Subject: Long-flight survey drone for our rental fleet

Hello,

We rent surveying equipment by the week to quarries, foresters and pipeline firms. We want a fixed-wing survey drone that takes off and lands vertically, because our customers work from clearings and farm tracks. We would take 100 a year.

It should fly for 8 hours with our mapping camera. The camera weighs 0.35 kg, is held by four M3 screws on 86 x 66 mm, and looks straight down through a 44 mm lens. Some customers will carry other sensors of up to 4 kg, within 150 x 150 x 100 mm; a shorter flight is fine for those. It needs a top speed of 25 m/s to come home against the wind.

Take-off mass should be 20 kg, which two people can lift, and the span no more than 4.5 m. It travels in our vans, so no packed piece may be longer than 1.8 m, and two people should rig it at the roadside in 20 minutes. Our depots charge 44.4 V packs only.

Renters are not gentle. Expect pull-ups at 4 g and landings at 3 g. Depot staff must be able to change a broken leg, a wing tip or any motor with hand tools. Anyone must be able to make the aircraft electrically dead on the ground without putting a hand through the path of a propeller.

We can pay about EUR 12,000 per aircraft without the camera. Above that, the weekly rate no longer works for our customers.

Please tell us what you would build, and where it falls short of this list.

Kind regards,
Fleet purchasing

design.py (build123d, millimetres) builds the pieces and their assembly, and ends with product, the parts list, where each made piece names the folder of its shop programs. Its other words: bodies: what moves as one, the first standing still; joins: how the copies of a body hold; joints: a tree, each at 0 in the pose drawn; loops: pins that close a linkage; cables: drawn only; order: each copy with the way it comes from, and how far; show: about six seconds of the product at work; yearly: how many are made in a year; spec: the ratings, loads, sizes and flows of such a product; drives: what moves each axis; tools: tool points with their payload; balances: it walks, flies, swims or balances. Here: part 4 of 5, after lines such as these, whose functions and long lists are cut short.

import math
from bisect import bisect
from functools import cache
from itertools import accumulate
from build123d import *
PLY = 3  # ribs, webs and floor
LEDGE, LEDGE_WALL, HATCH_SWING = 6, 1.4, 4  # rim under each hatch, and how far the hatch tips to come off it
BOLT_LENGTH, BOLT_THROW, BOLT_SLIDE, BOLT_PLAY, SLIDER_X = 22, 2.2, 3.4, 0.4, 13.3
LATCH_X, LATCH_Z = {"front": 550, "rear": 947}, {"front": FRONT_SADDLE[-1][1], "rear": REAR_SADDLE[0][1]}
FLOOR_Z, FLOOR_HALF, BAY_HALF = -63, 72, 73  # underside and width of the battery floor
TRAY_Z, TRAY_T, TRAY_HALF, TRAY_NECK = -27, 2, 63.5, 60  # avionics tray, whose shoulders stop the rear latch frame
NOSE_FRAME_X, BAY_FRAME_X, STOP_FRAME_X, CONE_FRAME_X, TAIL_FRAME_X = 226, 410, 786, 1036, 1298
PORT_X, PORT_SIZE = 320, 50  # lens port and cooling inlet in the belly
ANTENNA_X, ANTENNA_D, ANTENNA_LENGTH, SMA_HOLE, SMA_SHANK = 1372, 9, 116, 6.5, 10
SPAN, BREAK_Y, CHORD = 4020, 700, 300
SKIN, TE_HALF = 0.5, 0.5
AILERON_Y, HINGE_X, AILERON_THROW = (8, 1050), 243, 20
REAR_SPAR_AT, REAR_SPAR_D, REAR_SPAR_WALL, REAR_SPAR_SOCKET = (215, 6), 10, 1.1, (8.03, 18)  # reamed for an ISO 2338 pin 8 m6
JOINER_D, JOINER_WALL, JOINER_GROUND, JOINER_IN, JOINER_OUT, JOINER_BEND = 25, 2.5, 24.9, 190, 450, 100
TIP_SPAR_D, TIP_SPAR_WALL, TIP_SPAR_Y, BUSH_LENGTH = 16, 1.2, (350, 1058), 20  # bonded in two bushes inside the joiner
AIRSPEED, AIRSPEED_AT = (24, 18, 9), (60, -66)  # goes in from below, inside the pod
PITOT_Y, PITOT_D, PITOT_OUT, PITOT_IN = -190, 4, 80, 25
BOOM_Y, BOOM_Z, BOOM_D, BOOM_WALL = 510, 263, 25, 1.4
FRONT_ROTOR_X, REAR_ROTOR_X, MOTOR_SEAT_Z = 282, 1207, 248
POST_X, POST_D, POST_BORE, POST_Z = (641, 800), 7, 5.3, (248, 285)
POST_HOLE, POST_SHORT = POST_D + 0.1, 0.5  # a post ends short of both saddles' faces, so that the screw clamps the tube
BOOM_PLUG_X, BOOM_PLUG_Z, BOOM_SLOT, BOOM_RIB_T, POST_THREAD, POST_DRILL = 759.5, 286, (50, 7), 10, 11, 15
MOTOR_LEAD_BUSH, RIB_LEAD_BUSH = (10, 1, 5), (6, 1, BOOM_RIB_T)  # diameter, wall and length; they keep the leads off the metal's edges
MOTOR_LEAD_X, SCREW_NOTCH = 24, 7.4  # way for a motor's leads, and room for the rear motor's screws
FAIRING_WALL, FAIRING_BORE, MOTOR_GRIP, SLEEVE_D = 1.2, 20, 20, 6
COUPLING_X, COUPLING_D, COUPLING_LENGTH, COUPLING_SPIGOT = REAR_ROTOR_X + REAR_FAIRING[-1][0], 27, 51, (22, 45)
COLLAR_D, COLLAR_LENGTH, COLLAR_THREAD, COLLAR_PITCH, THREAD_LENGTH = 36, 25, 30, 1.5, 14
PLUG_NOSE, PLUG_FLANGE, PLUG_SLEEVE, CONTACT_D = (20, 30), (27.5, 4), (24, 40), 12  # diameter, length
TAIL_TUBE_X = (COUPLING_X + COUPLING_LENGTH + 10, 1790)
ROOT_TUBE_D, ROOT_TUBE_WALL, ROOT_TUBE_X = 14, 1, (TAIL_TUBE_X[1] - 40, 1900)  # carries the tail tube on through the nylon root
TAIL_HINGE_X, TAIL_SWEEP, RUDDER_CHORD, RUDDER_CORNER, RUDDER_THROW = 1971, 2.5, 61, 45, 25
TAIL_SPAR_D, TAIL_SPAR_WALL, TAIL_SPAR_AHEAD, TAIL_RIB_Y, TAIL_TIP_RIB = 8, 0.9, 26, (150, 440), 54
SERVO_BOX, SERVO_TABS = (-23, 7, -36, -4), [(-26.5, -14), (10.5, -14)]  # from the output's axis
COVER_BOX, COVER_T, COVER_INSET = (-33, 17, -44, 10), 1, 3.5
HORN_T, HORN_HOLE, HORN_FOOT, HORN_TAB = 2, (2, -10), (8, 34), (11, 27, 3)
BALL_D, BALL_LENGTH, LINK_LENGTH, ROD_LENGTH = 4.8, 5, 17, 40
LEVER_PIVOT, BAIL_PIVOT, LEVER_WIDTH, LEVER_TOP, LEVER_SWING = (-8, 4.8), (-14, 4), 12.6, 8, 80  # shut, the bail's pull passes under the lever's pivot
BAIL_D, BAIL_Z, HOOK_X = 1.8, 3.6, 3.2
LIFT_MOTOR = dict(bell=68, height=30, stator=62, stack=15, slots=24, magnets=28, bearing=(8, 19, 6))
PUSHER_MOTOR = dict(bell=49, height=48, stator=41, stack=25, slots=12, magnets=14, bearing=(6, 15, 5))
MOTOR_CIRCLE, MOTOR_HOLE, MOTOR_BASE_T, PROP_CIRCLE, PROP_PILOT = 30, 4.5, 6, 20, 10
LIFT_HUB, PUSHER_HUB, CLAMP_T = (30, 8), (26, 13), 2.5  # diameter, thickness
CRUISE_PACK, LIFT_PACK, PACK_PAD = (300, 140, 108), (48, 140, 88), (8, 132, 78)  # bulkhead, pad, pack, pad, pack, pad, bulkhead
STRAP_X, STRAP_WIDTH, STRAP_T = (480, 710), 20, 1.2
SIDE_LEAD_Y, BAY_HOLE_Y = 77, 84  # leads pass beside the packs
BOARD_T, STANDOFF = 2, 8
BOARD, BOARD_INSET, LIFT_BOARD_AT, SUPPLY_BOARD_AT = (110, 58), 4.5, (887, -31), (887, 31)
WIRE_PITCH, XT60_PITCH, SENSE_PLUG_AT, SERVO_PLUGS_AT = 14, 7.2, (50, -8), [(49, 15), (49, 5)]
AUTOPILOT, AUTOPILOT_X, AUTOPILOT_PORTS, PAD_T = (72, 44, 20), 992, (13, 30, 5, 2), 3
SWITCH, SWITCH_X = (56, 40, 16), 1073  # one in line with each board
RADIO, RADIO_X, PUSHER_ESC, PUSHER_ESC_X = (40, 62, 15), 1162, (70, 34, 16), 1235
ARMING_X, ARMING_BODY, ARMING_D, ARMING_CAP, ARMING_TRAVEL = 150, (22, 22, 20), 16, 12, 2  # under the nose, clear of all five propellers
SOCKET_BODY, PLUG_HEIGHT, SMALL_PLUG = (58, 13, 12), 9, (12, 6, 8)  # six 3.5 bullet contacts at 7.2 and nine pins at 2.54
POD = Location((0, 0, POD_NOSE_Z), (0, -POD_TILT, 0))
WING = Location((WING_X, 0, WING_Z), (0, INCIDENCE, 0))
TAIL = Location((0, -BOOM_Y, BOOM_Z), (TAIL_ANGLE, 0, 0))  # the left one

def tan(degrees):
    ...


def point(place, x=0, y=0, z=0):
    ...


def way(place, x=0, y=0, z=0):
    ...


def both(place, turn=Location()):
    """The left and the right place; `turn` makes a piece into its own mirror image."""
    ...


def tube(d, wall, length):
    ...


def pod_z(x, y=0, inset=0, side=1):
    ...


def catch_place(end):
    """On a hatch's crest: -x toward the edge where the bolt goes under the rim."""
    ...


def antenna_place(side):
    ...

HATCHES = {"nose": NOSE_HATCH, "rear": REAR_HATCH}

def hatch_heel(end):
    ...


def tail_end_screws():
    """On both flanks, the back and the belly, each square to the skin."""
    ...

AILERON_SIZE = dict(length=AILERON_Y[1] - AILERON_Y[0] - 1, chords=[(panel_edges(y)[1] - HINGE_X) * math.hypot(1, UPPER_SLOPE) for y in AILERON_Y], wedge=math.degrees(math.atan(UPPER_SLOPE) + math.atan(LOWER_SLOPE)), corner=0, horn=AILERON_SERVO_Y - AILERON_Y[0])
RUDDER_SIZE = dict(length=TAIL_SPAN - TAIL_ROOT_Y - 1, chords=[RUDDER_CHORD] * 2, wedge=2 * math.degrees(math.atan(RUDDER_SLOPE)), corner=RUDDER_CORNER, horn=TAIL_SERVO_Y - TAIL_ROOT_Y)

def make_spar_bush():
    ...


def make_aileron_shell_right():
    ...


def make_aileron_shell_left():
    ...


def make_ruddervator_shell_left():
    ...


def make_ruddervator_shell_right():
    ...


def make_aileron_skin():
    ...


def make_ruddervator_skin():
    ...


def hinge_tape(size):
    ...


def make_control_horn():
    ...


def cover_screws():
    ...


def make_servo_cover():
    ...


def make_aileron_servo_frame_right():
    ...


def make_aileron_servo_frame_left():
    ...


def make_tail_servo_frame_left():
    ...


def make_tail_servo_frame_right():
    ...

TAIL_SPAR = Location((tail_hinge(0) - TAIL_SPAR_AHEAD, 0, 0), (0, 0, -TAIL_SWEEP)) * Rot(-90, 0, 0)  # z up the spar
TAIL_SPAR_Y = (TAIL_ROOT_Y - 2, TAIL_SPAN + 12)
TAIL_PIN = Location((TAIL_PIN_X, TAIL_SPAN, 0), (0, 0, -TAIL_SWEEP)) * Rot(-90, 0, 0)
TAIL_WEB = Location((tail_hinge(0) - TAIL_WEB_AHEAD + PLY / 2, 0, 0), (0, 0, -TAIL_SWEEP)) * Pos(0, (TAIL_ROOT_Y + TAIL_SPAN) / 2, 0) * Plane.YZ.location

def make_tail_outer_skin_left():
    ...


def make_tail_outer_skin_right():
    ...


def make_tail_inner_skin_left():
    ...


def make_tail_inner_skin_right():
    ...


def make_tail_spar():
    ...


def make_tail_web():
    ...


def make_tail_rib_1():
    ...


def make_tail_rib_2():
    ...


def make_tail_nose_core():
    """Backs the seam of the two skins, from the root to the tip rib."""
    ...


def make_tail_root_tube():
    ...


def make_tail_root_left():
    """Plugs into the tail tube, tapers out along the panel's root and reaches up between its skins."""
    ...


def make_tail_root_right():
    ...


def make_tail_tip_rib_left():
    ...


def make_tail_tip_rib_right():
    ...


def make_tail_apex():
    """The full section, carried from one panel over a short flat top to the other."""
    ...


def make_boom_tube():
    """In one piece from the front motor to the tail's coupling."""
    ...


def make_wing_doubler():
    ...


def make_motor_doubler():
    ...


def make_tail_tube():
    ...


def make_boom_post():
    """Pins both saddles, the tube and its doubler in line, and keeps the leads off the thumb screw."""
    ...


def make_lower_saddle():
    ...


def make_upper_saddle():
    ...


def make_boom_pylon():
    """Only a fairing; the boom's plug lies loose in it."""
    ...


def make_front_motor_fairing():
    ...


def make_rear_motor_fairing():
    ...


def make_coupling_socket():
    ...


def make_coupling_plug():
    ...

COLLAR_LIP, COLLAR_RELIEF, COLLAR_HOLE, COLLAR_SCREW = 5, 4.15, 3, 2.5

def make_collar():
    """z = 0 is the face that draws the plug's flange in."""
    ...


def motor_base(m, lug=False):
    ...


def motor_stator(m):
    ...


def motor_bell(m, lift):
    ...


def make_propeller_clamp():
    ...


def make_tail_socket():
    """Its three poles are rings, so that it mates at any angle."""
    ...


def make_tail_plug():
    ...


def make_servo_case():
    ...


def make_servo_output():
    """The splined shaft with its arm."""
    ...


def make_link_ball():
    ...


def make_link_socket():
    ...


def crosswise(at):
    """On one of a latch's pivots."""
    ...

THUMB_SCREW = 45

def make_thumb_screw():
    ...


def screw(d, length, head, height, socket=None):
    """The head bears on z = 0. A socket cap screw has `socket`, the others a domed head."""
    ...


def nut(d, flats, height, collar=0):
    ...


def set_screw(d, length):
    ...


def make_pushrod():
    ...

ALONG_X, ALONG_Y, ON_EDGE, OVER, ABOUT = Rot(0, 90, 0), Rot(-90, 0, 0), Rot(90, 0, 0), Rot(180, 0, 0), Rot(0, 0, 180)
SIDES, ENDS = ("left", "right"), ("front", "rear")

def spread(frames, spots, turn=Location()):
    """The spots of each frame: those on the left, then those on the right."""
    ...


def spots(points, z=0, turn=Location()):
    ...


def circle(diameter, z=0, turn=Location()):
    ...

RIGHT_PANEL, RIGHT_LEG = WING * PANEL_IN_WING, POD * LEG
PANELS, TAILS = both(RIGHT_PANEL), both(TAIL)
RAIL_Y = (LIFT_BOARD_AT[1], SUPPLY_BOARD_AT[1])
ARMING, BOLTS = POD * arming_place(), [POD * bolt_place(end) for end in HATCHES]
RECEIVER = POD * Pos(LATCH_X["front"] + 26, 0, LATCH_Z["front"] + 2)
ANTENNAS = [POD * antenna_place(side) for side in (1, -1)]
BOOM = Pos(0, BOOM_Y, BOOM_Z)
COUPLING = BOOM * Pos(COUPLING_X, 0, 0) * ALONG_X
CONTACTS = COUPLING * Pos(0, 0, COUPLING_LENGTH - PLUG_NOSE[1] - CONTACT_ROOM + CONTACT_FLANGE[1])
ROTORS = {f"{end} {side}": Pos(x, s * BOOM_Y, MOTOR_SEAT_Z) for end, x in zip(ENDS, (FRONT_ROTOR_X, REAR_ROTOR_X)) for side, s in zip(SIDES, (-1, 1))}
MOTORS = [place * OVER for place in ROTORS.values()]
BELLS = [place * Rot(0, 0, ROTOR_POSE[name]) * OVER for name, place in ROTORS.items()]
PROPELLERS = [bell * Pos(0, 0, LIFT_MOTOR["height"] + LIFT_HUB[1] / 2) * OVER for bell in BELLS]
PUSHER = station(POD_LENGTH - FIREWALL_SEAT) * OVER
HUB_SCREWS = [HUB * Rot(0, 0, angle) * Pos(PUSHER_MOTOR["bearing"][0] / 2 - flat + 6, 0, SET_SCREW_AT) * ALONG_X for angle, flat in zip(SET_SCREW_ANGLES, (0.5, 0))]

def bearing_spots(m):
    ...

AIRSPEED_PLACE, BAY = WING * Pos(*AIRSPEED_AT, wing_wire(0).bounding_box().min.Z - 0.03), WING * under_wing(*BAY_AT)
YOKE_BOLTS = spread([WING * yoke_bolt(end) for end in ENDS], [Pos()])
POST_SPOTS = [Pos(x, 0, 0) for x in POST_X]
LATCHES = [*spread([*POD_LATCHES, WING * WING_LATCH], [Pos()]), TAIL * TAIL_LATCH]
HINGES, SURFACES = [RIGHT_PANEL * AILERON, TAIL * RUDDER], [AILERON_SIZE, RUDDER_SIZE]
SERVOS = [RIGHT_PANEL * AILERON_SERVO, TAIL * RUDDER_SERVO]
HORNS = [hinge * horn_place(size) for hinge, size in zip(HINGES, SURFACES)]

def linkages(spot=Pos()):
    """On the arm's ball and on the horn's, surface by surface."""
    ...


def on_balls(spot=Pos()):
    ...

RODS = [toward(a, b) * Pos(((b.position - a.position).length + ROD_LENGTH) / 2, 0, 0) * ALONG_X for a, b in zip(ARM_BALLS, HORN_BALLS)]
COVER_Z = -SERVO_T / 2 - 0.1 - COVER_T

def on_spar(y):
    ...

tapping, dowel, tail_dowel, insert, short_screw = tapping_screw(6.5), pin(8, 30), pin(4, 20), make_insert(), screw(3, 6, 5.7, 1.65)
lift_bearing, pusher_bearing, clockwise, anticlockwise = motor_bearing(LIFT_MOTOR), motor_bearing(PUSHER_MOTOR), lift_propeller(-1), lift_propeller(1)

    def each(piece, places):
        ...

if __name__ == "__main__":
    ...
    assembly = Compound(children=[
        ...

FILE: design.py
        *each(make_spar_bush(), spread([RIGHT_PANEL], [on_spar(y) for y in (TIP_SPAR_Y[0], JOINER_OUT - BUSH_LENGTH)])),  # Spar bush
        *each(dowel, both(WING * Pos(REAR_SPAR_AT[0], BREAK_Y - 15, REAR_SPAR_AT[1]) * ALONG_Y)),  # Incidence pin
        both(HINGES[0])[0] * make_aileron_shell_left(),  # Left aileron shell-1
        both(HINGES[0])[1] * make_aileron_shell_right(),  # Right aileron shell-1
        *each(make_aileron_skin(), both(HINGES[0] * Pos(0, 0, -SKIN / 2), OVER)),  # Aileron skin
        *each(hinge_tape(AILERON_SIZE), both(HINGES[0] * Pos(0, AILERON_SIZE["length"] / 2, 0))),  # Aileron hinge
        both(SERVOS[0])[0] * make_aileron_servo_frame_left(),  # Left aileron servo frame-1
        both(SERVOS[0])[1] * make_aileron_servo_frame_right(),  # Right aileron servo frame-1

        *each(make_boom_tube(), both(BOOM)),  # Boom tube
        *each(make_wing_doubler(), both(BOOM)),  # Wing doubler
        *each(make_motor_doubler(), both(BOOM)),  # Motor doubler
        *each(tube(*MOTOR_LEAD_BUSH), both(Pos(REAR_ROTOR_X - MOTOR_LEAD_X, BOOM_Y, MOTOR_SEAT_Z + 1))),  # Motor lead bush
        *each(make_boom_pylon(), both(BOOM)),  # Boom pylon
        *each(make_upper_saddle(), spread([BOOM], [spot * Plane.YZ.location for spot in POST_SPOTS], ABOUT)),  # Upper saddle
        *each(make_lower_saddle(), spread([BOOM], [spot * OVER * Plane.YZ.location for spot in POST_SPOTS], ABOUT)),  # Lower saddle
        *each(make_boom_post(), spread([Pos(0, BOOM_Y, POST_Z[0] + POST_SHORT)], POST_SPOTS)),  # Boom post
        *each(make_thumb_screw(), spread([Pos(0, BOOM_Y, POST_Z[0])], [spot * OVER for spot in POST_SPOTS])),  # Thumb screw
        *each(make_front_motor_fairing(), both(BOOM * Pos(FRONT_ROTOR_X, 0, 0))),  # Front motor fairing
        *each(make_rear_motor_fairing(), both(BOOM * Pos(REAR_ROTOR_X, 0, 0))),  # Rear motor fairing
        *each(tube(SLEEVE_D, 0.9, MOTOR_GRIP), [motor * spot for motor in MOTORS for spot in circle(MOTOR_CIRCLE, -MOTOR_GRIP)]),  # Motor sleeve
        *each(motor_base(LIFT_MOTOR), MOTORS),  # Lift motor base
        *each(motor_stator(LIFT_MOTOR), MOTORS),  # Lift motor stator
        *each(lift_bearing, [motor * spot for motor in MOTORS for spot in bearing_spots(LIFT_MOTOR)]),  # Lift motor bearing
        *each(motor_bell(LIFT_MOTOR, lift=True), BELLS),  # Lift motor bell
        *each(screw(4, 25, 7, 4, 3), [motor * spot for motor in MOTORS for spot in circle(MOTOR_CIRCLE, -MOTOR_GRIP, OVER)]),  # Lift motor screw
        *each(clockwise, PROPELLERS[::3]),  # Clockwise propeller
        *each(anticlockwise, PROPELLERS[1:3]),  # Anticlockwise propeller
        *each(make_propeller_clamp(), [prop * Pos(0, 0, -(LIFT_HUB[1] + CLAMP_T) / 2) for prop in PROPELLERS]),  # Propeller clamp
        *each(screw(3, 14, 5.7, 1.65), [prop * spot for prop in PROPELLERS for spot in circle(PROP_CIRCLE, -LIFT_HUB[1] / 2 - CLAMP_T, OVER)]),  # Propeller screw
        *each(make_coupling_socket(), both(COUPLING)),  # Coupling socket
        *each(make_tail_socket(), both(CONTACTS)),  # Tail lead socket

        *each(make_coupling_plug(), both(COUPLING * Pos(0, 0, COUPLING_LENGTH))),  # Coupling plug
        *each(make_tail_plug(), both(CONTACTS)),  # Tail lead plug
        *each(make_collar(), both(COUPLING * Pos(0, 0, COUPLING_LENGTH + PLUG_FLANGE[1]))),  # Collar
        *each(set_screw(COLLAR_SCREW, 4), both(COUPLING * Pos(PLUG_FLANGE[0] / 2 + 4, 0, COUPLING_LENGTH + PLUG_FLANGE[1] - COLLAR_RELIEF / 2) * ALONG_X)),  # Collar set screw
        *each(make_tail_tube(), both(BOOM * Pos(TAIL_TUBE_X[0], 0, 0) * ALONG_X)),  # Tail tube
        *each(make_tail_root_tube(), both(BOOM * Pos(ROOT_TUBE_X[0], 0, 0) * ALONG_X)),  # Tail root tube
        TAILS[0] * make_tail_root_left(),  # Left tail root-1
        TAILS[1] * make_tail_root_right(),  # Right tail root-1
        TAILS[0] * make_tail_outer_skin_left(),  # Left tail outer skin-1
        TAILS[1] * make_tail_outer_skin_right(),  # Right tail outer skin-1
        TAILS[0] * make_tail_inner_skin_left(),  # Left tail inner skin-1
        TAILS[1] * make_tail_inner_skin_right(),  # Right tail inner skin-1
        TAILS[0] * make_tail_tip_rib_left(),  # Left tail tip rib-1
        TAILS[1] * make_tail_tip_rib_right(),  # Right tail tip rib-1
        *each(make_tail_rib_1(), both(TAIL * Pos(0, TAIL_RIB_Y[0] + PLY / 2, 0) * ON_EDGE, OVER)),  # Tail rib 1
        *each(make_tail_rib_2(), both(TAIL * Pos(0, TAIL_RIB_Y[1] + PLY / 2, 0) * ON_EDGE, OVER)),  # Tail rib 2
        *each(make_tail_nose_core(), both(TAIL, OVER)),  # Tail nose core
        *each(make_tail_web(), both(TAIL * TAIL_WEB, OVER)),  # Tail web
        *each(make_tail_spar(), both(TAIL * TAIL_SPAR * Pos(0, 0, TAIL_SPAR_Y[0]))),  # Tail spar
        *each(tail_dowel, both(TAIL * TAIL_PIN * Pos(0, 0, -10))),  # Apex pin
        make_tail_apex(),  # Tail apex-1
        both(HINGES[1])[0] * make_ruddervator_shell_left(),  # Left ruddervator shell-1
        both(HINGES[1])[1] * make_ruddervator_shell_right(),  # Right ruddervator shell-1
        *each(make_ruddervator_skin(), both(HINGES[1] * Pos(0, 0, -SKIN / 2), OVER)),  # Ruddervator skin
        *each(hinge_tape(RUDDER_SIZE), both(HINGES[1] * Pos(0, RUDDER_SIZE["length"] / 2, 0))),  # Ruddervator hinge
        both(SERVOS[1])[0] * make_tail_servo_frame_left(),  # Left tail servo frame-1
        both(SERVOS[1])[1] * make_tail_servo_frame_right(),  # Right tail servo frame-1

        *each(make_servo_case(), spread(SERVOS, [Pos()], OVER)),  # Servo
        *each(make_servo_output(), spread(SERVOS, [Pos()], ABOUT)),  # Servo arm
        *each(tapping, spread(SERVOS, spots(SERVO_TABS, -0.6, OVER))),  # Servo screw
        *each(make_servo_cover(), spread(SERVOS, [Pos(0, 0, COVER_Z + COVER_T / 2)], OVER)),  # Servo cover
        *each(tapping, spread(SERVOS, spots(cover_screws(), COVER_Z, OVER))),  # Cover screw
        *each(make_control_horn(), spread(HORNS, [ON_EDGE], OVER)),  # Control horn
        *each(make_link_ball(), on_balls()),  # Link ball
        *each(make_link_socket(), linkages()),  # Link socket
        *each(screw(2, 10, 3.8, 2, 1.5), on_balls(Pos(0, 0, BALL_LENGTH / 2))),  # Link screw
        *each(nut(2, 4, 1.6, 0.6), on_balls(Pos(0, 0, -BALL_LENGTH / 2 - HORN_T) * OVER)),  # Link nut
        *each(make_pushrod(), spread(RODS, [Pos()])),  # Pushrod
    ])


# ---------------------------------------------------------------- product

BLACK, CARBON, METAL, ANODISED, RED = "black plastic", "#1b1c1f plastic", "chrome", "#1b1c1f anodised", "#d8262c anodised"
SHEET, NYLON, LAMINATE, WOOD = "PC", "PA12", "phenolic laminate", "plywood"
ALLOY, HARD_ALLOY = "aluminium 6061-T6", "aluminium 7075-T6"


def xyz(vector):
    return [round(v, 4) for v in Vector(vector)]


def made(material, finish, *names, **more):
    return {name: {"folder": folder(name), "material": material, "finish": finish, **more} for name in names}


def folder(name):
    words = name.lower().split()
    return "_".join(words[1:] + words[:1] if words[0] in SIDES else words)


def handed(*names):
    return [f"{side.title()} {name}" for name in names for side in SIDES]


def bought(name, material, finish, grams, **more):
    return {"bought": name, "material": material, "finish": finish, "grams": grams, **more}


def thread(d, pitch, start, end, male=False):
    return {"male": male, "d": d, "pitch": pitch, "from": xyz(start), "to": xyz(end)}


def tapped_circle(d, pitch, diameter, z0, z1):
    return [thread(d, pitch, point(spot, z=z0), point(spot, z=z1)) for spot in circle(diameter)]


def motor_pieces(prefix, name, grams, **bell):
    base, stator, bearing, rotor = grams
    return {
        f"{prefix} motor base": bought(name, ALLOY, ANODISED, base, threads=tapped_circle(4, 0.7, MOTOR_CIRCLE, 0, MOTOR_BASE_T)),
        f"{prefix} motor stator": bought(name, "copper", "copper", stator),
        f"{prefix} motor bearing": bought(name, "bearing steel 100Cr6", "steel", bearing),
        f"{prefix} motor bell": bought(name, "mild steel S235", "blackened steel", rotor, **bell)}


def copies(name, count, group=0):
    """One run of `count` copies."""
    return [f"{name}-{group * count + k + 1}" for k in range(count)]


def joined(how, first, *others):
    return [[first, other, how] for other in others]


def put(names, toward=None, travel=40, **more):
    step = {"put": [names] if isinstance(names, str) else names, **more}
    return {**step, "from": xyz(Vector(toward).normalized()), "travel": travel} if toward else step


def group(name, steps, toward=None, travel=40, **more):
    return [{"group": name, "steps": steps}, put("@" + name, toward, travel, **more)]


SERVO, BALL_LINK = "thin-wing digital servo, 10 mm, steel gears, 6 V, 0.8 N m, 2.2 A stalled", "ball link M2"
LATCH, BOLT = "miniature over-centre toggle latch, stainless, 500 N", "spring-loaded canopy latch"
BUTTON = "lit latching push button 16 mm, two poles, 48 V"
LIFT_UNIT, PUSHER_UNIT = "brushless outrunner motor 6215, 170 rpm/V, 12S, 35 A rated, 55 A peak", "brushless outrunner motor 4125, 230 rpm/V, 12S, 20 A rated, 40 A peak"
PIECES = {
    **made(SHEET, CARBON, *handed("pod shell", "panel upper skin", "panel lower skin", "aileron shell", "tail outer skin", "tail inner skin", "ruddervator shell")),
    **made(SHEET, CARBON, "Nose hatch", "Rear hatch", "Front wing fairing", "Rear wing fairing", "Centre upper skin", "Centre lower skin", "Aileron skin", "Ruddervator skin", "Servo cover"),
    **made(SHEET, BLACK, "Nose hatch rim", "Rear hatch rim"),
    **made(NYLON, CARBON, "Front motor fairing", "Rear motor fairing", "Boom pylon", "Tail apex", "Tail end", "Pitot mount", *handed("tail root")),
    **made(NYLON, BLACK, "Nose hatch spine", "Rear hatch spine", "Front latch frame", "Rear latch frame", "Tail frame", "Leg bridge", "Front yoke", "Rear yoke", "Pitot block", "Controller frame", "Lead guard", "Tail end ring"),
    **made(NYLON, BLACK, *handed("end rib", "root rib", "tail tip rib", "aileron servo frame", "tail servo frame")),
    **made(WOOD, "plywood", "Nose frame", "Bay frame", "Front leg frame", "Rear leg frame", "Stop frame", "Cone frame", "Battery floor", "Avionics tray"),
    **made(WOOD, "plywood", "Aileron web", "Tail rib 1", "Tail rib 2", "Tail web"),
    **made(LAMINATE, BLACK, "Rear leg", "Control horn"),
    **made(HARD_ALLOY, "aluminium", "Main spar", "Spar liner", "Rear spar", "Tip spar", "Tail spar", "Wing doubler", "Motor doubler", "Tail root tube"),
    **made(HARD_ALLOY, ANODISED, "Boom tube", "Tail tube", "Front leg", "Leg nut plate"),
    **made(ALLOY, "aluminium", "Wing joiner", "Spar bush", "Keel rib", "Boom rib", "Boom post", "Upper saddle", "Payload plate", "Propeller hub"),
    **made(ALLOY, ANODISED, "Propeller clamp", "Coupling plug", "Firewall", "Controller cover", "Lower saddle"),
    **made(ALLOY, ANODISED, "Coupling socket", threads=[thread(COLLAR_THREAD, COLLAR_PITCH, (0, 0, COUPLING_LENGTH - THREAD_LENGTH), (0, 0, COUPLING_LENGTH), male=True)]),
    **made(ALLOY, RED, "Collar", threads=[thread(COLLAR_THREAD, COLLAR_PITCH, (0, 0, COLLAR_LIP - COLLAR_LENGTH), (0, 0, -COLLAR_RELIEF))]),
    **made("foam", "dark grey foam", "Autopilot pad", "Battery pad", "Middle core", "Tail nose core", *handed("inner core", "outer core", "panel core")),
    **made("FR4", "green", "Lift power board", "Supply board"),
    **motor_pieces("Lift", LIFT_UNIT, (42, 168, 7, 106), threads=tapped_circle(3, 0.5, PROP_CIRCLE, LIFT_MOTOR["height"], LIFT_MOTOR["height"] - 3.5)),
    **motor_pieces("Pusher", PUSHER_UNIT, (36, 186, 4, 120)),
    "Clockwise propeller": bought("carbon propeller 26 x 8.5, clockwise", "PA6-GF30", CARBON, 62),
    "Anticlockwise propeller": bought("carbon propeller 26 x 8.5, anticlockwise", "PA6-GF30", CARBON, 62),
    "Pusher propeller": bought("glass-filled nylon propeller 17 x 10", "PA6-GF30", "#a9adae plastic", 85),
    "Lift controller": bought("brushless motor controller 12S 60 A, with propeller brake and phase current limit, set to 55 A", ALLOY, ANODISED, 74),
    "Pusher controller": bought("brushless motor controller 12S 60 A, with phase current limit, set to 40 A", ALLOY, ANODISED, 80),
    "Servo": bought(SERVO, ALLOY, ANODISED, 26),
    "Servo arm": bought(SERVO, ALLOY, ANODISED, 4),
    "Link ball": bought(BALL_LINK, "brass C360", "brass", 0.5),
    "Link socket": bought(BALL_LINK, "PA6", BLACK, 0.3, threads=[thread(2, 0.4, (LINK_LENGTH, 0, 0), (5.5, 0, 0))]),
    "Aileron hinge": bought("aramid hinge tape 10 x 0.1", "fabric", CARBON, 1.5, flexible=True),
    "Ruddervator hinge": bought("aramid hinge tape 10 x 0.1", "fabric", CARBON, 0.8, flexible=True),
    "Front seam tape": bought("glass-fibre tape 30 x 0.13, laid in epoxy", "fabric", "white fabric", 2, flexible=True),
    "Rear seam tape": bought("glass-fibre tape 30 x 0.13, laid in epoxy", "fabric", "white fabric", 6, flexible=True),
    "Cruise battery": bought("lithium-ion pack 12S 44.4 V 60 Ah, with 60 A fuse, protection and thermistor", "PVC", "#2a4f9a plastic", 9500),
    "Lift battery": bought("lithium-polymer pack 12S 44.4 V 4.5 Ah 45C, with 200 A fuse, protection and thermistor", "PVC", "#8d9096 plastic", 1200),
    "Cruise battery strap": bought("hook-and-loop battery strap 20 x 560", "fabric", "black fabric", 9, flexible=True),
    "Lift battery strap": bought("hook-and-loop battery strap 20 x 520", "fabric", "black fabric", 8, flexible=True),
    "Power switch": bought("solid-state battery switch 12S, 250 A, with precharge and terminals for a latching button", ALLOY, ANODISED, 85),
    "Lift battery socket": bought("keyed latching socket, 2 poles of 8 mm, 120 A, 220 A for 10 s", "PA6", BLACK, 16),
    "Lift battery plug": bought("keyed latching plug, 2 poles of 8 mm, 120 A, 220 A for 10 s", "PA6", BLACK, 16),
    "Cruise battery socket": bought("keyed latching socket, 2 poles of 4.5 mm, 45 A, 90 A for 10 s", "PA6", "yellow plastic", 7),
    "Cruise battery plug": bought("keyed latching plug, 2 poles of 4.5 mm, 45 A, 90 A for 10 s", "PA6", "yellow plastic", 7),
    "Autopilot": bought("autopilot with two 5 V inputs and 14 outputs, 2.5 W", "ABS", "#d9711c plastic", 75),
    "Satellite receiver": bought("satellite receiver with compass, 5 V 0.5 W", "ABS", BLACK, 35),
    "Radio": bought("telemetry and control radio, 5 V 3 W", ALLOY, "aluminium", 55),
    "Airspeed sensor": bought("differential pressure sensor, 5 V", "ABS", BLACK, 8),
    "Arming button": bought(BUTTON, "ABS", BLACK, 9),
    "Arming button cap": bought(BUTTON, "ABS", "red plastic", 1),
    "Survey camera": bought("mapping camera, 24 MP, 5 V 4 W", ALLOY, ANODISED, 350),
    "Pitot tube": bought("pitot-static tube 4 x 105", "aluminium 6061-T6", "aluminium", 4),
    "Antenna": bought("rod antenna with SMA plug", "TPE", BLACK, 11, threads=[thread(6.35, 0.706, (0, 0, 0), (0, 0, 5))]),
    "Antenna socket": bought("SMA bulkhead socket", "brass C360", "brass", 4, threads=[thread(6.35, 0.706, (0, 0, 2.5), (0, 0, 8), male=True)]),
    "Power socket": bought("keyed latching socket, 6 poles of 3.5 mm for 30 A, 60 A peak, and 9 signal poles of 5 A", "PA6", "yellow plastic", 16),
    "Power plug": bought("keyed latching plug, 6 poles of 3.5 mm for 30 A, 60 A peak, and 9 signal poles of 5 A", "PA6", "yellow plastic", 16),
    "Servo socket": bought("keyed servo socket, 3 poles", "PA6", BLACK, 1),
    "Servo plug": bought("keyed servo plug, 3 poles", "PA6", BLACK, 1),
    "Tail lead socket": bought("concentric jack socket, 3 poles of 3 A", "PA6", BLACK, 2),
    "Tail lead plug": bought("concentric jack plug, 3 poles of 3 A", "PA6", BLACK, 2),
    "Toggle latch": bought(LATCH, "stainless steel 304", METAL, 3.5),
    "Latch lever": bought(LATCH, "stainless steel 304", METAL, 4),
    "Latch bail": bought(LATCH, "stainless steel 304", METAL, 1.5),
    "Latch catch": bought("catch plate for a miniature toggle latch, stainless", "stainless steel 304", METAL, 1.5),
    "Bolt case": bought(BOLT, "brass C360", METAL, 2),
    "Spring bolt": bought(BOLT, "brass C360", METAL, 2),
    "Thumb screw": bought("knurled thumb screw M5 x 45, aluminium, with nylon locking patch", HARD_ALLOY, RED, 9, threads=[thread(5, 0.8, (0, 0, -THUMB_SCREW), (0, 0, 16 - THUMB_SCREW), male=True)]),
    "Motor sleeve": bought("aluminium spacer 6 x 4.2 x 20", ALLOY, "aluminium", 0.8),
    "Motor lead bush": bought("nylon spacer 10 x 8 x 5", "PA6", BLACK, 0.2),
    "Rib lead bush": bought("nylon spacer 6 x 4 x 10", "PA6", BLACK, 0.2),
    "Standoff": bought("brass spacer M3 x 8, tapped through", "brass C360", "brass", 1.3, threads=[thread(3, 0.5, (0, 0, 0), (0, 0, STANDOFF))]),
    # Screws that go into metal without a lock nut get medium thread-locker
    **{name: {"bought": size, "finish": METAL} for size, *names in (
        ("TAPPING 2.2x6.5", "Hatch screw", "Tail end screw", "Cover screw", "Controller screw", "Servo screw"), ("TAPPING 2.2x9.5", "Pitot screw"), ("ISO4762 M2x10", "Link screw"), ("ISO10511 M2", "Link nut"),
        ("ROD M2x40", "Pushrod"), ("ISO4762 M3x8", "Camera screw"), ("CLINCH M3", "Clinch nut"), ("ISO7380 M3x5", "Board screw"), ("ISO7380 M3x6", "Standoff screw", "Latch screw", "Catch screw"),
        ("ISO7380 M3x14", "Propeller screw"), ("ISO7380 M3x16", "Rear leg screw"), ("ISO7380 M4x16", "Pusher motor screw"), ("ISO7380 M4x12", "Leg screw"), ("ISO4762 M4x16", "Yoke bolt"), ("ISO10511 M4", "Yoke nut"),
        ("ISO4762 M4x25", "Lift motor screw"), ("ISO4026 M4x6", "Hub set screw"), ("ISO4026 M2.5x4", "Collar set screw"), ("ISO7089 M8", "Propeller washer"), ("ISO7040 M8", "Propeller nut"),
        ("ISO2338 8x30", "Incidence pin"), ("ISO2338 4x20", "Apex pin")) for name in names},
    "Latch insert": {"bought": "INSERT M3x6"},
    "Catch insert": {"bought": "INSERT M3x6"},
    "Rear leg insert": {"bought": "INSERT M3x6"},
}

POD_FRAMES = [f"{name} frame-1" for name in ("Nose", "Bay", "Front latch", "Front leg", "Rear leg", "Stop", "Rear latch", "Cone", "Tail")]
LIFT_PROPELLERS = ["Clockwise propeller-1", "Anticlockwise propeller-1", "Anticlockwise propeller-2", "Clockwise propeller-2"]
CONTROLS = [f"{side} {kind}" for kind in ("aileron", "ruddervator") for side in SIDES]
AFT, AHEAD, ABOVE, BELOW = way(POD, x=1), way(POD, x=-1), way(POD, z=1), way(POD, z=-1)
bodies, joins, joints, loops, drives = {"airframe": []}, [], [], [], []

for k, (name, place) in enumerate(ROTORS.items()):
    bodies[f"{name} rotor"] = [f"Lift motor bell-{k + 1}", LIFT_PROPELLERS[k], f"Propeller clamp-{k + 1}", *copies("Propeller screw", 4, k)]
    joints.append({"name": f"{name} rotor", "type": "hinge", "on": "airframe", "moves": f"{name} rotor", "at": xyz(point(place, z=-LIFT_MOTOR["height"] / 2)), "axis": [0, 0, -1 if k in (0, 3) else 1]})
    drives.append({"joint": f"{name} rotor", "by": [f"Lift motor base-{k + 1}", f"Lift motor bell-{k + 1}"], "rated": 1.9, "peak": 3, "speed": 30000})
bodies["pusher"] = [f"{name}-1" for name in ("Pusher motor bell", "Propeller hub", "Pusher propeller", "Propeller washer", "Propeller nut")] + copies("Hub set screw", 2)
joints.append({"name": "pusher", "type": "hinge", "on": "airframe", "moves": "pusher", "at": xyz(point(PUSHER, z=PUSHER_MOTOR["height"] / 2)), "axis": xyz(AHEAD)})
drives.append({"joint": "pusher", "by": ["Pusher motor base-1", "Pusher motor bell-1"], "rated": 0.8, "peak": 1.6, "speed": 45000})

for k, name in enumerate(CONTROLS):
    kind, side = divmod(k, 2)
    title, throw = name.split()[1].title(), (AILERON_THROW, RUDDER_THROW)[kind]
    hinge, servo = both(HINGES[kind] * Pos(0, SURFACES[kind]["horn"], 0))[side], both(SERVOS[kind])[side]
    shell, top, tape, axis = f"{name.capitalize()} shell-1", f"{title} skin-{side + 1}", f"{title} hinge-{side + 1}", xyz(way(hinge, y=1))
    arm_end, horn_end = ([f"Link {part}-{2 * k + end}" for part in ("ball", "screw", "nut")] for end in (1, 2))
    bodies[name] = [shell, top, f"Control horn-{k + 1}", *horn_end]
    bodies[f"{name} servo arm"] = [f"Servo arm-{k + 1}", *arm_end]
    bodies[f"{name} pushrod"] = [f"Pushrod-{k + 1}", *copies("Link socket", 2, k)]
    joins += joined("glue", shell, top, f"Control horn-{k + 1}") + joined("glue", tape, top, f"{SIDES[side].title()} {('panel upper', 'tail outer')[kind]} skin-1")
    joints += [
        {"name": name, "type": "hinge", "on": "airframe", "moves": name, "at": xyz(hinge.position), "axis": axis, "range": [-throw, throw], "flexes": tape},
        {"name": f"{name} servo", "type": "hinge", "on": "airframe", "moves": f"{name} servo arm", "at": xyz(servo.position), "axis": axis},
        # A ball link, like the one at the horn; neither lets the pushrod unscrew from their self-locking nylon
        {"name": f"{name} link", "type": "hinge", "on": f"{name} servo arm", "moves": f"{name} pushrod", "at": xyz(on_balls()[2 * k].position), "axis": axis}]
    loops.append({"between": [f"{name} pushrod", name], "at": xyz(on_balls()[2 * k + 1].position), "axis": axis, "type": "ball"})
    drives.append({"joint": name, "by": [f"Servo-{k + 1}", f"Servo arm-{k + 1}"], "rated": 0.6, "peak": 1, "speed": 280})

LATCH_NAMES = [f"{side} {what} latch" for what in ("front", "rear", "panel") for side in SIDES] + ["tail latch"]
LATCH_SEATS = [*["Front latch frame-1"] * 2, *["Rear latch frame-1"] * 2, "Left root rib-1", "Right root rib-1", "Left tail tip rib-1"]
CATCH_SEATS = [*["Front yoke-1"] * 2, *["Rear yoke-1"] * 2, "Left end rib-1", "Right end rib-1", "Tail apex-1"]
for k, (name, place) in enumerate(zip(LATCH_NAMES, LATCHES)):
    hook, axis = [f"Latch bail-{k + 1}", f"Latch catch-{k + 1}"], xyz(way(place, y=1))
    bodies[f"{name} lever"], bodies[f"{name} bail"] = [f"Latch lever-{k + 1}"], hook[:1]
    joints += [
        {"name": name, "type": "hinge", "on": "airframe", "moves": f"{name} lever", "at": xyz((place * crosswise(LEVER_PIVOT)).position), "axis": axis, "range": [0, LEVER_SWING], "holds_by": hook},
        {"name": f"{name} bail", "type": "hinge", "on": f"{name} lever", "moves": f"{name} bail", "at": xyz((place * crosswise(BAIL_PIVOT)).position), "axis": axis}]
    # As the lever rises, the bail's bar slides out from under the hook, along the catch
    loops.append({"between": ["airframe", f"{name} bail"], "at": xyz(point(place, HOOK_X + BAIL_D / 2, 0, BAIL_Z)), "axis": axis, "type": "slot", "along": xyz(way(place, x=1))})
    joins += joined("press", LATCH_SEATS[k], *copies("Latch insert", 2, k)) + joined("press", CATCH_SEATS[k], *copies("Catch insert", 2, k))  # knurled, and melted in
# The springs inside the hatches' bolts and the button's latch are not drawn
for name, fixed, moving, place, along, travel in (
        *((f"{end} hatch bolt", f"Bolt case-{k + 1}", f"Spring bolt-{k + 1}", BOLTS[k] * Pos(8, 0, -1.6), (1, 0, 0), BOLT_SLIDE) for k, end in enumerate(HATCHES)),
        ("arming button", "Arming button-1", "Arming button cap-1", ARMING, (0, 0, 1), ARMING_TRAVEL)):
    bodies[name] = [moving]
    joints.append({"name": name, "type": "slide", "on": "airframe", "moves": name, "at": xyz(place.position), "axis": xyz(way(place, *along)), "range": [0, travel], "holds_by": [fixed, moving]})

# Pod
for side in SIDES:
    joins += joined("glue", f"{side.title()} pod shell-1", *POD_FRAMES, "Nose hatch rim-1", "Rear hatch rim-1", "Tail end ring-1", "Arming button-1", "Front seam tape-1", "Rear seam tape-1")
joins += joined("glue", "Left pod shell-1", "Right pod shell-1") + joined("glue", "Tail end-1", "Firewall-1")
joins += joined("glue", "Battery floor-1", *POD_FRAMES[1:6], "Payload plate-1") + joined("glue", "Avionics tray-1", *POD_FRAMES[5:])
# The pads, autopilot, radio, switches, controllers, receiver and airspeed sensor stick with double-sided tape and peel off again
joins += joined("glue", "Avionics tray-1", "Autopilot pad-1", "Radio-1", "Pusher controller-1", *copies("Power switch", 2)) + joined("glue", "Autopilot pad-1", "Autopilot-1")
joins += [[f"Battery pad-{k + 1}", piece, "glue"] for k, piece in enumerate(("Bay frame-1", "Lift battery-1", "Stop frame-1"))] + joined("glue", "Pusher motor base-1", "Lead guard-1")
for name in ("Lift", "Cruise"):
    joins += joined("glue", "Avionics tray-1", f"{name} battery socket-1") + joined("snap", f"{name} battery socket-1", f"{name} battery plug-1")
joins += joined("glue", "Payload plate-1", "Nose frame-1") + joined("press", "Payload plate-1", *copies("Clinch nut", 4)) + joined("glue", "Tail frame-1", *copies("Antenna socket", 2)) + joined("press", "Tail frame-1", *copies("Rear leg insert", 2))
# The straps close with hook and loop
joins += joined("tie", "Cruise battery-1", *copies("Cruise battery strap", 2)) + joined("tie", "Lift battery-1", "Lift battery strap-1")
joins += joined("tie", "Battery floor-1", *copies("Cruise battery strap", 2), "Lift battery strap-1")
for k, end in enumerate(("Nose", "Rear")):
    joins += joined("glue", f"{end} hatch spine-1", f"{end} hatch-1", f"Bolt case-{k + 1}") + joined("rests", f"{end} hatch-1", f"{end} hatch rim-1")
joins += joined("glue", "Leg bridge-1", *POD_FRAMES[3:5], *copies("Leg nut plate", 2))

# Centre wing
CENTRE_RIBS = [*copies("Keel rib", 2), *copies("Boom rib", 2), "Left end rib-1", "Right end rib-1"]
CENTRE_CORES = [f"{name}-1" for name in ("Middle core", *handed("inner core", "outer core"))]
for piece in ("Centre upper skin-1", "Centre lower skin-1", "Main spar-1", "Rear spar-1"):
    joins += joined("glue", piece, *CENTRE_RIBS, *CENTRE_CORES)
joins += joined("glue", "Pitot block-1", "Centre upper skin-1", "Centre lower skin-1") + joined("glue", "Main spar-1", "Spar liner-1")
joins += joined("glue", "Front wing fairing-1", "Front yoke-1", "Centre upper skin-1") + joined("glue", "Rear wing fairing-1", "Rear yoke-1", "Centre upper skin-1")
joins += joined("glue", "Centre upper skin-1", "Centre lower skin-1") + joined("glue", "Front yoke-1", "Satellite receiver-1")
joins += joined("glue", "Pitot mount-1", "Pitot tube-1") + joined("glue", "Centre lower skin-1", "Airspeed sensor-1", *copies("Controller frame", 2))
for k in (0, 1):
    joins += joined("glue", f"Controller cover-{k + 1}", *copies("Lift controller", 2, k)) + joined("glue", f"Keel rib-{k + 1}", f"Power socket-{k + 1}")
    joins += joined("glue", f"Boom rib-{k + 1}", f"Rib lead bush-{k + 1}") + joined("glue", f"Boom tube-{k + 1}", f"Motor lead bush-{k + 1}")
joins += [[f"Power socket-{k + 1}", f"Power plug-{k + 1}", "snap"] for k in range(4)]  # each plug hangs on its leads, and is pushed in by hand


def latch_steps(k):
    parts, out = [f"{name}-{k + 1}" for name in ("Toggle latch", "Latch lever", "Latch bail")], way(LATCHES[k], z=1)
    return [put(copies("Latch insert", 2, k), out, 15), put(parts, path=[xyz(way(LATCHES[k], x=2.5)), xyz(out * 30)]), put(copies("Latch screw", 2, k), out, 15)]


def catch_steps(k):
    out = way(LATCHES[k], z=1)
    return [put(copies("Catch insert", 2, k), out, 15), put(f"Latch catch-{k + 1}", out, 20), put(copies("Catch screw", 2, k), out, 15)]


def motor_parts(prefix, k):
    return [f"{prefix} motor {part}-{k + 1}" for part in ("base", "stator", "bell")] + copies(f"{prefix} motor bearing", 2, k)


def control_steps(k):
    """Servo, cover, hinged surface and linkage of one panel."""
    kind, side = divmod(k, 2)
    title, servo, hinge = CONTROLS[k].split()[1].title(), both(SERVOS[kind])[side], both(HINGES[kind])[side]
    below, outboard = way(servo, z=-1), way(on_balls()[2 * k], z=1)
    link = [put([f"Link ball-{2 * k + 1}", f"Link socket-{2 * k + 1}"]), put(f"Pushrod-{k + 1}", way(linkages()[2 * k], x=1), 20), put([f"Link ball-{2 * k + 2}", f"Link socket-{2 * k + 2}"], way(linkages()[2 * k], x=1), 20)]
    surface = [put(f"{CONTROLS[k].capitalize()} shell-1"), put(f"Control horn-{k + 1}", way(both(HORNS[kind])[side], z=-1), 20), put(f"{title} skin-{side + 1}", way(hinge, z=1), 10)]
    return [
        put([f"Servo-{k + 1}", f"Servo arm-{k + 1}"], below), put(copies("Servo screw", 2, k), below, 20), put(f"Servo cover-{k + 1}", below, 30), put(copies("Cover screw", 4, k), below, 20),
        *group(CONTROLS[k], surface, way(hinge, x=1), 80), put(f"{title} hinge-{side + 1}", way(hinge, z=1), 10),
        *group(f"{CONTROLS[k]} linkage", link, path=[xyz(outboard * 3), xyz(below * 40)]), put(copies("Link screw", 2, k), outboard, 15), put(copies("Link nut", 2, k), -outboard, 8)]


def panel_steps(k):
    """The panel is bonded with its joiner and pin in the centre wing's sockets, which set its dihedral, sweep and incidence."""
    side, place, out = SIDES[k].title(), PANELS[k], way(both(RIGHT_PANEL * on_spar(0))[k], z=1)
    joiner, tip, bushes, foam = f"Wing joiner-{k + 1}", f"Tip spar-{k + 1}", copies("Spar bush", 2, k), f"{side} panel core-1"
    root, web, frame, skins = f"{side} root rib-1", f"Aileron web-{k + 1}", f"{side} aileron servo frame-1", [f"{side} panel {face} skin-1" for face in ("lower", "upper")]
    joins.extend(joined("glue", joiner, root, foam, *bushes) + joined("glue", tip, foam, *bushes) + joined("glue", root, f"Incidence pin-{k + 1}", f"Servo plug-{k + 1}"))
    joins.extend([join for skin_ in skins for join in joined("glue", skin_, root, web, foam)] + joined("glue", skins[0], frame, skins[1]) + joined("glue", f"{side} end rib-1", f"Servo socket-{k + 1}"))
    inboard, up = (0, 1 - 2 * k, 0), way(place, z=1)
    return [
        put(joiner), put(root, out, 480), *group(f"{SIDES[k]} tip spar", [put(tip), put(bushes, -out, 120)], out, 120), put(foam, up, 60), put(web, way(place, x=1), 80),
        put([f"Incidence pin-{k + 1}", f"Servo plug-{k + 1}"], inboard, 30), *group(f"{SIDES[k]} lower skin", [put(skins[0]), put(frame, up, 60)], -up, 60), put(skins[1], up, 60), *control_steps(k)]


def boom_steps(k):
    boom, front, rear, socket = (f"{name}-{k + 1}" for name in ("Boom tube", "Front motor fairing", "Rear motor fairing", "Coupling socket"))
    sleeves, pylon, doublers = [copies("Motor sleeve", 4, n) for n in (k, k + 2)], f"Boom pylon-{k + 1}", [f"{name} doubler-{k + 1}" for name in ("Wing", "Motor")]
    posts, upper, lower = (copies(name, 2, k) for name in ("Boom post", "Upper saddle", "Lower saddle"))
    joins.extend(joined("glue", boom, front, rear, pylon, socket, *doublers, *upper, *lower) + joined("glue", socket, f"Tail lead socket-{k + 1}"))
    joins.extend(joined("glue", f"Boom rib-{k + 1}", f"Power socket-{k + 3}") + joined("glue", front, *sleeves[0]) + joined("glue", rear, *sleeves[1]))
    joins.extend([post, saddle_, "glue"] for post, saddle_ in zip(posts, upper))
    return [
        put(boom), put(doublers[0], (-1, 0, 0), 540), put(doublers[1], (1, 0, 0), 150), put(posts, (0, 0, -1), 50), put(upper, (0, 0, 1)), put(lower, (0, 0, -1)), put(pylon, (0, 0, 1)),
        put(front, (-1, 0, 0), 80), put(rear, (1, 0, 0), 180), put(sum(sleeves, []), (0, 0, 1)), put(f"Motor lead bush-{k + 1}", (0, 0, -1)),
        *group(f"{SIDES[k]} coupling", [put(socket), put(f"Tail lead socket-{k + 1}", (1, 0, 0), 60)], (1, 0, 0), 60),
        *(step for n in (k, k + 2) for step in (put(motor_parts("Lift", n), (0, 0, -1)), put(copies("Lift motor screw", 4, n), (0, 0, 1))))]


def tail_steps(k):
    side, place = SIDES[k].title(), TAILS[k]
    root, tip, frame, spar, web = f"{side} tail root-1", f"{side} tail tip rib-1", f"{side} tail servo frame-1", f"Tail spar-{k + 1}", f"Tail web-{k + 1}"
    ribs, skins, tube_, plug = [f"Tail rib {n}-{k + 1}" for n in (1, 2)], [f"{side} tail {face} skin-1" for face in ("inner", "outer")], f"Tail tube-{k + 1}", f"Coupling plug-{k + 1}"
    nose, liner = f"Tail nose core-{k + 1}", f"Tail root tube-{k + 1}"
    joins.extend(joined("glue", spar, root, tip, *ribs) + [join for skin_ in skins for join in joined("glue", skin_, root, tip, web, nose, *ribs)] + joined("glue", skins[0], frame, skins[1]))
    joins.extend(joined("glue", root, liner) + joined("glue", tube_, root, plug) + joined("glue", plug, f"Tail lead plug-{k + 1}") + joined("glue", tip, f"Apex pin-{k + 1}"))
    return [
        put(root), put(liner, (-1, 0, 0), 160), put(spar, TAIL_WAYS[k]), put(ribs, TAIL_WAYS[k], 480), put(tip, TAIL_WAYS[k], 80),
        put(nose, (-1, 0, 0), 80), put(web, (1, 0, 0)), put(f"Apex pin-{k + 1}", TAIL_WAYS[k]),
        put(skins[0], way(place, z=-1)), put(frame, way(place, z=1)), put(skins[1], way(place, z=1)), *control_steps(2 + k),
        put(tube_, (-1, 0, 0), 60), put(f"Collar-{k + 1}", (-1, 0, 0), 60), put(plug, (-1, 0, 0), 80), put(f"Tail lead plug-{k + 1}", (-1, 0, 0))]

def hatch_steps(k):
    end, name = list(HATCHES)[k], ("Nose", "Rear")[k]
    out, heel = way(POD * catch_place(end), z=1), hatch_heel(end)
    steps = [put(f"{name} hatch spine-1"), put([f"Bolt case-{k + 1}", f"Spring bolt-{k + 1}"], out, 20), put(f"{name} hatch-1", out, 60), put(copies("Hatch screw", 4, k), out, 15)]
    swing = {"at": xyz(point(POD, heel, 0, pod_z(heel))), "axis": [0, 1 - 2 * k, 0], "angle": HATCH_SWING}
    slide = (-14, 22)[k]
    return group(f"{end} hatch", steps, turn=swing, path=[xyz(ABOVE * 0.15), xyz(way(POD, slide, 0, pod_z(heel + slide) - pod_z(heel))), xyz(ABOVE * 120)])


TAIL_WAYS = [way(place, z=1) for place in both(TAIL * TAIL_SPAR)]
joins += joined("glue", "Tail apex-1", "Tail spar-2", "Apex pin-2")
LEG_WAYS = [way(place, z=1) for place in both(RIGHT_LEG)]
WING_UP, BAY_UP = way(WING, z=1), way(BAY, z=1)
order = [
    put("Battery floor-1"), put("Bay frame-1", AHEAD), put(["Front latch frame-1", "Front leg frame-1"], BELOW, 160),
    *group("leg bridge", [put("Leg bridge-1"), put(copies("Leg nut plate", 2), AFT, 110)], path=[xyz(AFT * 8), xyz(BELOW * 50)]),
    put("Rear leg frame-1", AFT, 140), put("Stop frame-1", AFT),
    *group("payload plate", [put("Payload plate-1"), put(copies("Clinch nut", 4), BELOW, 10)], AHEAD), put("Nose frame-1", AHEAD),
    *group("tray", [put("Avionics tray-1"), put(copies("Standoff", 8), ABOVE, 15), put(copies("Standoff screw", 8), BELOW, 15)], ABOVE, 120),
    put("Rear latch frame-1", AFT, 380), put("Cone frame-1", AFT, 300), put("Tail frame-1", AFT), put(copies("Rear leg insert", 2), (0, -1, 0), 15),
    put(["Battery pad-1", "Battery pad-3"], ABOVE, 180), put(["Front seam tape-1", "Rear seam tape-1"], BELOW, 60), put("Right pod shell-1", (0, 1, 0), 220),
    put(["Nose hatch rim-1", "Rear hatch rim-1", "Tail end ring-1"], (0, -1, 0), 220), put("Left pod shell-1", (0, -1, 0), 220), put(["Arming button-1", "Arming button cap-1"], way(ARMING, z=1), 180),
    *(step for k, place in enumerate(ANTENNAS) for step in (put(f"Antenna socket-{k + 1}", way(place, z=1), 20), put(f"Antenna-{k + 1}", way(place, z=1), 15))),
    *group("pusher motor", [put("Firewall-1"), put(motor_parts("Pusher", 0), AHEAD), put(copies("Pusher motor screw", 4), AFT, 20), put("Lead guard-1", AHEAD, 60), put("Tail end-1", AFT, 90)], AFT, 90),
    *(put(f"Tail end screw-{k + 1}", way(POD * place, z=1), 15) for k, place in enumerate(tail_end_screws())),
    put("Propeller hub-1", AFT, 20), *(put(f"Hub set screw-{k + 1}", way(place, z=1), 15) for k, place in enumerate(HUB_SCREWS)),
    # The switches, the controller, the radio, boards and autopilot go in, and come out again, through the rear hatch and the wing's saddle
    *(put(f"Power switch-{k + 1}", path=[xyz(ABOVE * 20), xyz(way(POD, 80, -y)), xyz(ABOVE * 120)]) for k, y in enumerate(RAIL_Y)),
    *(put(f"{name} battery socket-1", path=[xyz(ABOVE * 20), xyz(way(POD, 30, -y)), xyz(ABOVE * 120)]) for name, y in zip(("Lift", "Cruise"), RAIL_Y)),
    put(["Pusher controller-1", "Radio-1"], ABOVE, 120),
    put(["Lift power board-1", "Supply board-1"], ABOVE, 150), put(copies("Board screw", 8), ABOVE, 150),
    *(put(piece, path=[xyz(ABOVE * 35), xyz(AHEAD * 110), xyz(ABOVE * 120)]) for piece in ("Autopilot pad-1", "Autopilot-1")),
    *(step for k in (0, 1) for step in (put(f"Front leg-{k + 1}", LEG_WAYS[k]), put(copies("Leg screw", 3, k), LEG_WAYS[k], 20))),
    put("Rear leg-1", BELOW, 60), put(copies("Rear leg screw", 2), (0, 1, 0), 60),
    put("Survey camera-1", ABOVE, 200), put(copies("Camera screw", 4), ABOVE, 200),
    put("Cruise battery-1", path=[xyz(AFT * 40), xyz(ABOVE * 200)]), *group("lift pack", [put("Lift battery-1"), put("Battery pad-2", AHEAD, 20)], ABOVE, 200),
    put([*copies("Cruise battery strap", 2), "Lift battery strap-1"], in_place="tied"),
    *group("centre wing", [
        put("Main spar-1"), put("Spar liner-1", (0, 1, 0), 1020), *(put([f"Keel rib-{k + 1}", f"Boom rib-{k + 1}", f"{SIDES[k].title()} end rib-1"], (0, 2 * k - 1, 0), 680) for k in (0, 1)), put("Rear spar-1", (0, 1, 0), 1420),
        put(copies("Rib lead bush", 2), (0, 1, 0), 15), put(CENTRE_CORES, WING_UP, 60), put(copies("Power socket", 4), (0, 0, -1)), *(put(f"Servo socket-{k + 1}", (0, 2 * k - 1, 0), 20) for k in (0, 1)),
        *group("lower skin", [put("Centre lower skin-1"), put(copies("Controller frame", 2), BAY_UP)], -WING_UP, 60), put("Pitot block-1", WING_UP, 60), put("Centre upper skin-1", WING_UP, 60),
        put(["Front yoke-1", "Pitot mount-1"], way(WING, x=-1), 80), put("Rear yoke-1", way(WING, x=1), 90), put(["Pitot tube-1", *copies("Pitot screw", 2)], way(WING, x=-1), 60),
        *(step for k, bolt in enumerate(YOKE_BOLTS) for step in (put(f"Yoke bolt-{k + 1}", way(bolt, z=1), 20), put(f"Yoke nut-{k + 1}", way(bolt, z=-1), 10))),
        put("Front wing fairing-1", ABOVE, 120), put("Rear wing fairing-1", ABOVE, 120), put("Satellite receiver-1", path=[xyz(AHEAD * 60), xyz(BELOW * 60)]), *(step for k in range(6) for step in catch_steps(k)),
        *(step for k in (0, 1) for step in group(f"{SIDES[k]} controllers", [put(f"Controller cover-{k + 1}"), put(copies("Lift controller", 2, k), BAY_UP)], -BAY_UP)),
        put("Airspeed sensor-1", -WING_UP), put(copies("Controller screw", 8), -BAY_UP, 20), put(copies("Power plug", 2), -WING_UP, 20)], ABOVE, 150),
    *(step for k in range(4) for step in latch_steps(k)),
    put(copies("Power plug", 2, 1), (0, 0, -1), 20), *(step for k in (0, 1) for step in (*group(f"{SIDES[k]} boom", boom_steps(k), (0, 0, -1), 60), put(copies("Thumb screw", 2, k), (0, 0, -1), 60))),
    *group("tail", [
        *tail_steps(1), put("Tail apex-1", TAIL_WAYS[1]), *catch_steps(6), *group("left tail panel", tail_steps(0), -TAIL_WAYS[0]), *latch_steps(6)], (1, 0, 0), 80), put(copies("Collar set screw", 2), (0, 0, -1), 15),
    *(step for k in (0, 1) for step in (*group(f"{SIDES[k]} wing panel", panel_steps(k), (0, 2 * k - 1, 0), 220), *latch_steps(4 + k))),
    put(LIFT_PROPELLERS, (0, 0, -1), 20), put(copies("Propeller clamp", 4), (0, 0, -1), 20), put(copies("Propeller screw", 16), (0, 0, -1), 25),
    put("Pusher propeller-1", AFT), put("Propeller washer-1", AFT, 20), put("Propeller nut-1", AFT, 20),
    # Only now, on the rigged aircraft, are the packs plugged in
    *(put(f"{name} battery plug-1", path=[xyz(ABOVE * 12), xyz(way(POD, 30, -y)), xyz(ABOVE * 120)]) for name, y in zip(("Lift", "Cruise"), RAIL_Y)), *hatch_steps(0), *hatch_steps(1)]


# Supply rails
#   Lift, 44.4 V, 77 A in hover, held to 170 A by the autopilot, for 1.7 times the weight; board, switch and plugs bear the four motors' peak of 220 A:
#     lift battery with its 200 A fuse, 8 AWG to its plug under the rear hatch, power switch, soldered to the lift power board, its shunt, a soldered 10 AWG trunk
#     to the plug under each half of the wing (three poles each way), 14 AWG to each lift controller, and three phase leads through the boom's plug to each motor.
#   Cruise, 44.4 V, 8 A in cruise and 40 A peak: fused cruise battery, 12 AWG to its plug under the rear hatch, power switch, XT60 on the supply board, its shunt,
#     XT60, pusher controller, three phase leads of 14 AWG.
#   Avionics, 5 V 3 A, twice: one fused converter on each board feeds one of the autopilot's two inputs, in a lead that also carries pack voltage and current.
#     The autopilot feeds and reads the satellite receiver, airspeed sensor, radio and camera.
#   Servos, 6 V 5 A, twice: a fused converter on the supply board for each side's aileron and ruddervator (4.4 A stalled), through the wing's plug and 22 AWG leads.
#     One loom from the autopilot to each side carries two throttle and two servo signals. The motors are sensorless and brake electrically; each servo has its own feedback.
#     Each controller holds its own motor to that motor's peak current, whatever the throttle.
#   Stop: the latching button under the nose holds both power switches on; pressed again, it makes the whole aircraft dead. Two leads run from it along opposite sides
#     of the pod, each with its own plug at the button and a pair of wires for either switch, so that one break does not cut the power in flight.
#     In flight, the radio's kill command cuts all five throttle outputs. The battery plugs under the rear hatch isolate the packs on the rigged aircraft.
# Grey, white and orange cables have several cores, a servo's three: plus, minus and signal. Leads are tied down, and have a plug and a hand's slack
# at each servo, motor, controller and sensor, under the wing and over each boom; they are drawn taut and without these
def lead(d, colour, *corners):
    """A cable that runs straight between its corners and bends round each of them."""
    runs = [(b - a).normalized() for a, b in zip(corners, corners[1:])]
    through = [(corners[0], runs[0])]
    for corner, before, after in zip(corners[1:], runs, runs[1:]):
        setback = d * max(3.3 * tan(before.get_angle(after) / 2), 1)
        through += [(corner - before * setback, before), (corner + after * setback, after)]
    return {"d": d, "finish": f"{colour} rubber", "through": [["airframe", xyz(at), xyz(run)] for at, run in [*through, (corners[-1], runs[-1])]]}


def on(place, *corners):
    return [point(place, *corner) for corner in corners]


def on_side(side, corners):
    """The corners of a cable on the right, or of its image on the left."""
    return [Vector(p.X, p.Y * side, p.Z) for p in corners]


def hop(start, end, z):
    """Up from one terminal in the pod, across at height z and down to the other."""
    return on(POD, start, (*start[:2], z), (*end[:2], z), end)


def terminal(board_at, x, y):
    return board_at[0] - x, board_at[1] - y, TRAY_Z + TRAY_T + STANDOFF + BOARD_T


def port(column, side):
    return AUTOPILOT_X + AUTOPILOT_PORTS[0] * (column - 2), side * AUTOPILOT_PORTS[1] / 2, TRAY_Z + TRAY_T + PAD_T + AUTOPILOT[2] - 4


def into_port(column, side, z):
    return on(POD, (*port(column, side)[:2], z), port(column, side))


POLES, ON_TRAY, PACK_TOP = (("red", 1), ("black", -1)), TRAY_Z + TRAY_T, FLOOR_Z + PLY + LIFT_PACK[2]
ESC_FRONT, ESC_BACK = (PUSHER_ESC_X + s * PUSHER_ESC[0] / 2 for s in (-1, 1))
SWITCH_TOP, RADIO_TOP, ESC_TOP = (ON_TRAY + size[2] for size in (SWITCH, RADIO, PUSHER_ESC))
SWITCH_FRONT, SWITCH_BACK = (SWITCH_X + s * SWITCH[0] / 2 for s in (-1, 1))


BOOM_LANES = [(y, z) for z in (1.7, -1.7) for y in (5.6, -5.6)]  # beside the posts: three phases and the tail's servo
MOTOR_LANES = [(1.1, 1.7), (1.1, -1.7), (-1.8, 0)]  # down through the hole at a motor


def into_boom(aft, offset, lane):
    x = BOOM_PLUG_X + aft * offset
    return on(BOOM, (x, 0, BOOM_PLUG_Z - PLUG_HEIGHT - BOOM_Z), (x, 0, lane[1]), (BOOM_PLUG_X + 36 * aft, *lane))


def beside_packs(side, z):
    return on(POD, (BAY_FRAME_X - 10, side * BAY_HOLE_Y, z), (BAY_FRAME_X + 90, side * SIDE_LEAD_Y, z), (STOP_FRAME_X + 30, side * SIDE_LEAD_Y, z))


cables = [
    *(lead(3, "grey", *on(POD, (x, y, z), (x, y, 4), (x + 14, y, 4), (x + 44, port(0, side)[1], 4)), *into_port(0, side, 4))
      for side, (x, y, z) in ((-1, terminal(LIFT_BOARD_AT, *SENSE_PLUG_AT)), (1, terminal(SUPPLY_BOARD_AT, *SENSE_PLUG_AT)))),
    lead(2.5, "grey", *on(POD, (RADIO_X - 12, -10, RADIO_TOP), (RADIO_X - 12, -10, 6), (SWITCH_FRONT, -10, 6)), *into_port(4, -1, 6)),
    lead(2, "white", *on(POD, (ESC_FRONT + 4, 14, ESC_TOP), (ESC_FRONT + 4, 14, 6)), *into_port(4, 1, 6)),
    *(lead(3, "grey", *on(ARMING, (0, 3 * side, ARMING_BODY[2]), (0, 3 * side, ARMING_BODY[2] + 20)), *on(POD, (NOSE_FRAME_X + 8, 87 * side, 0)), *beside_packs(side, -2),
           *on(POD, (LATCH_X["rear"], 66 * side, 3), (SWITCH_X, (RAIL_Y[1] + 14) * side, 3), (SWITCH_X, (RAIL_Y[1] + 14) * side, SWITCH_TOP))) for side in (-1, 1)),
    lead(3, "grey", *on(POD, *((SWITCH_X, y - math.copysign(SWITCH[1] / 2, y), ON_TRAY + 8) for y in RAIL_Y))),  # takes one pair from each side to the other switch
    lead(3, "grey", *on(POD, (PORT_X + 36, 20, -20), (PORT_X + 52, 20, -20), (PORT_X + 62, BAY_HOLE_Y, 2)), *beside_packs(1, 2), *on(POD, (LATCH_X["rear"], 60, 17)), *into_port(3, 1, 17)),
    lead(2.5, "grey", *on(RECEIVER, (22, 0, 6), (34, 0, 12)), *on(POD, (635, -16, 106), (720, -16, 106), (800, -16, 93), (918, -16, 62), (935, -16, 18)), *into_port(1, -1, 18)),
    lead(3, "clear", *on(WING * Pos(0, PITOT_Y, 0), (PITOT_IN, 0, 0), (AIRSPEED_AT[0], 0, 0)), *on(AIRSPEED_PLACE, (0, -50, 5), (0, -AIRSPEED[1] / 2, 5))),  # the pitot and static hoses, drawn as one
    lead(2, "grey", *on(AIRSPEED_PLACE, (0, 0, -1.2), (0, 0, -10)), *on(POD, (STRAP_X[1] + 20, -64, 51), (STOP_FRAME_X + 20, -61, 42), (900, -56, 28)), *into_port(3, -1, 28))]
for side in (1, -1):
    cables.append(lead(2, "black", *on(POD, (RADIO_X + 12, -20 - 4 * side, RADIO_TOP), (RADIO_X + 12, -20 - 4 * side, 4 * side + 4), (TAIL_FRAME_X, -12, 4 * side + 4), (ANTENNA_X, 0, 4 * side)), point(POD * antenna_place(side), z=-SMA_SHANK)))
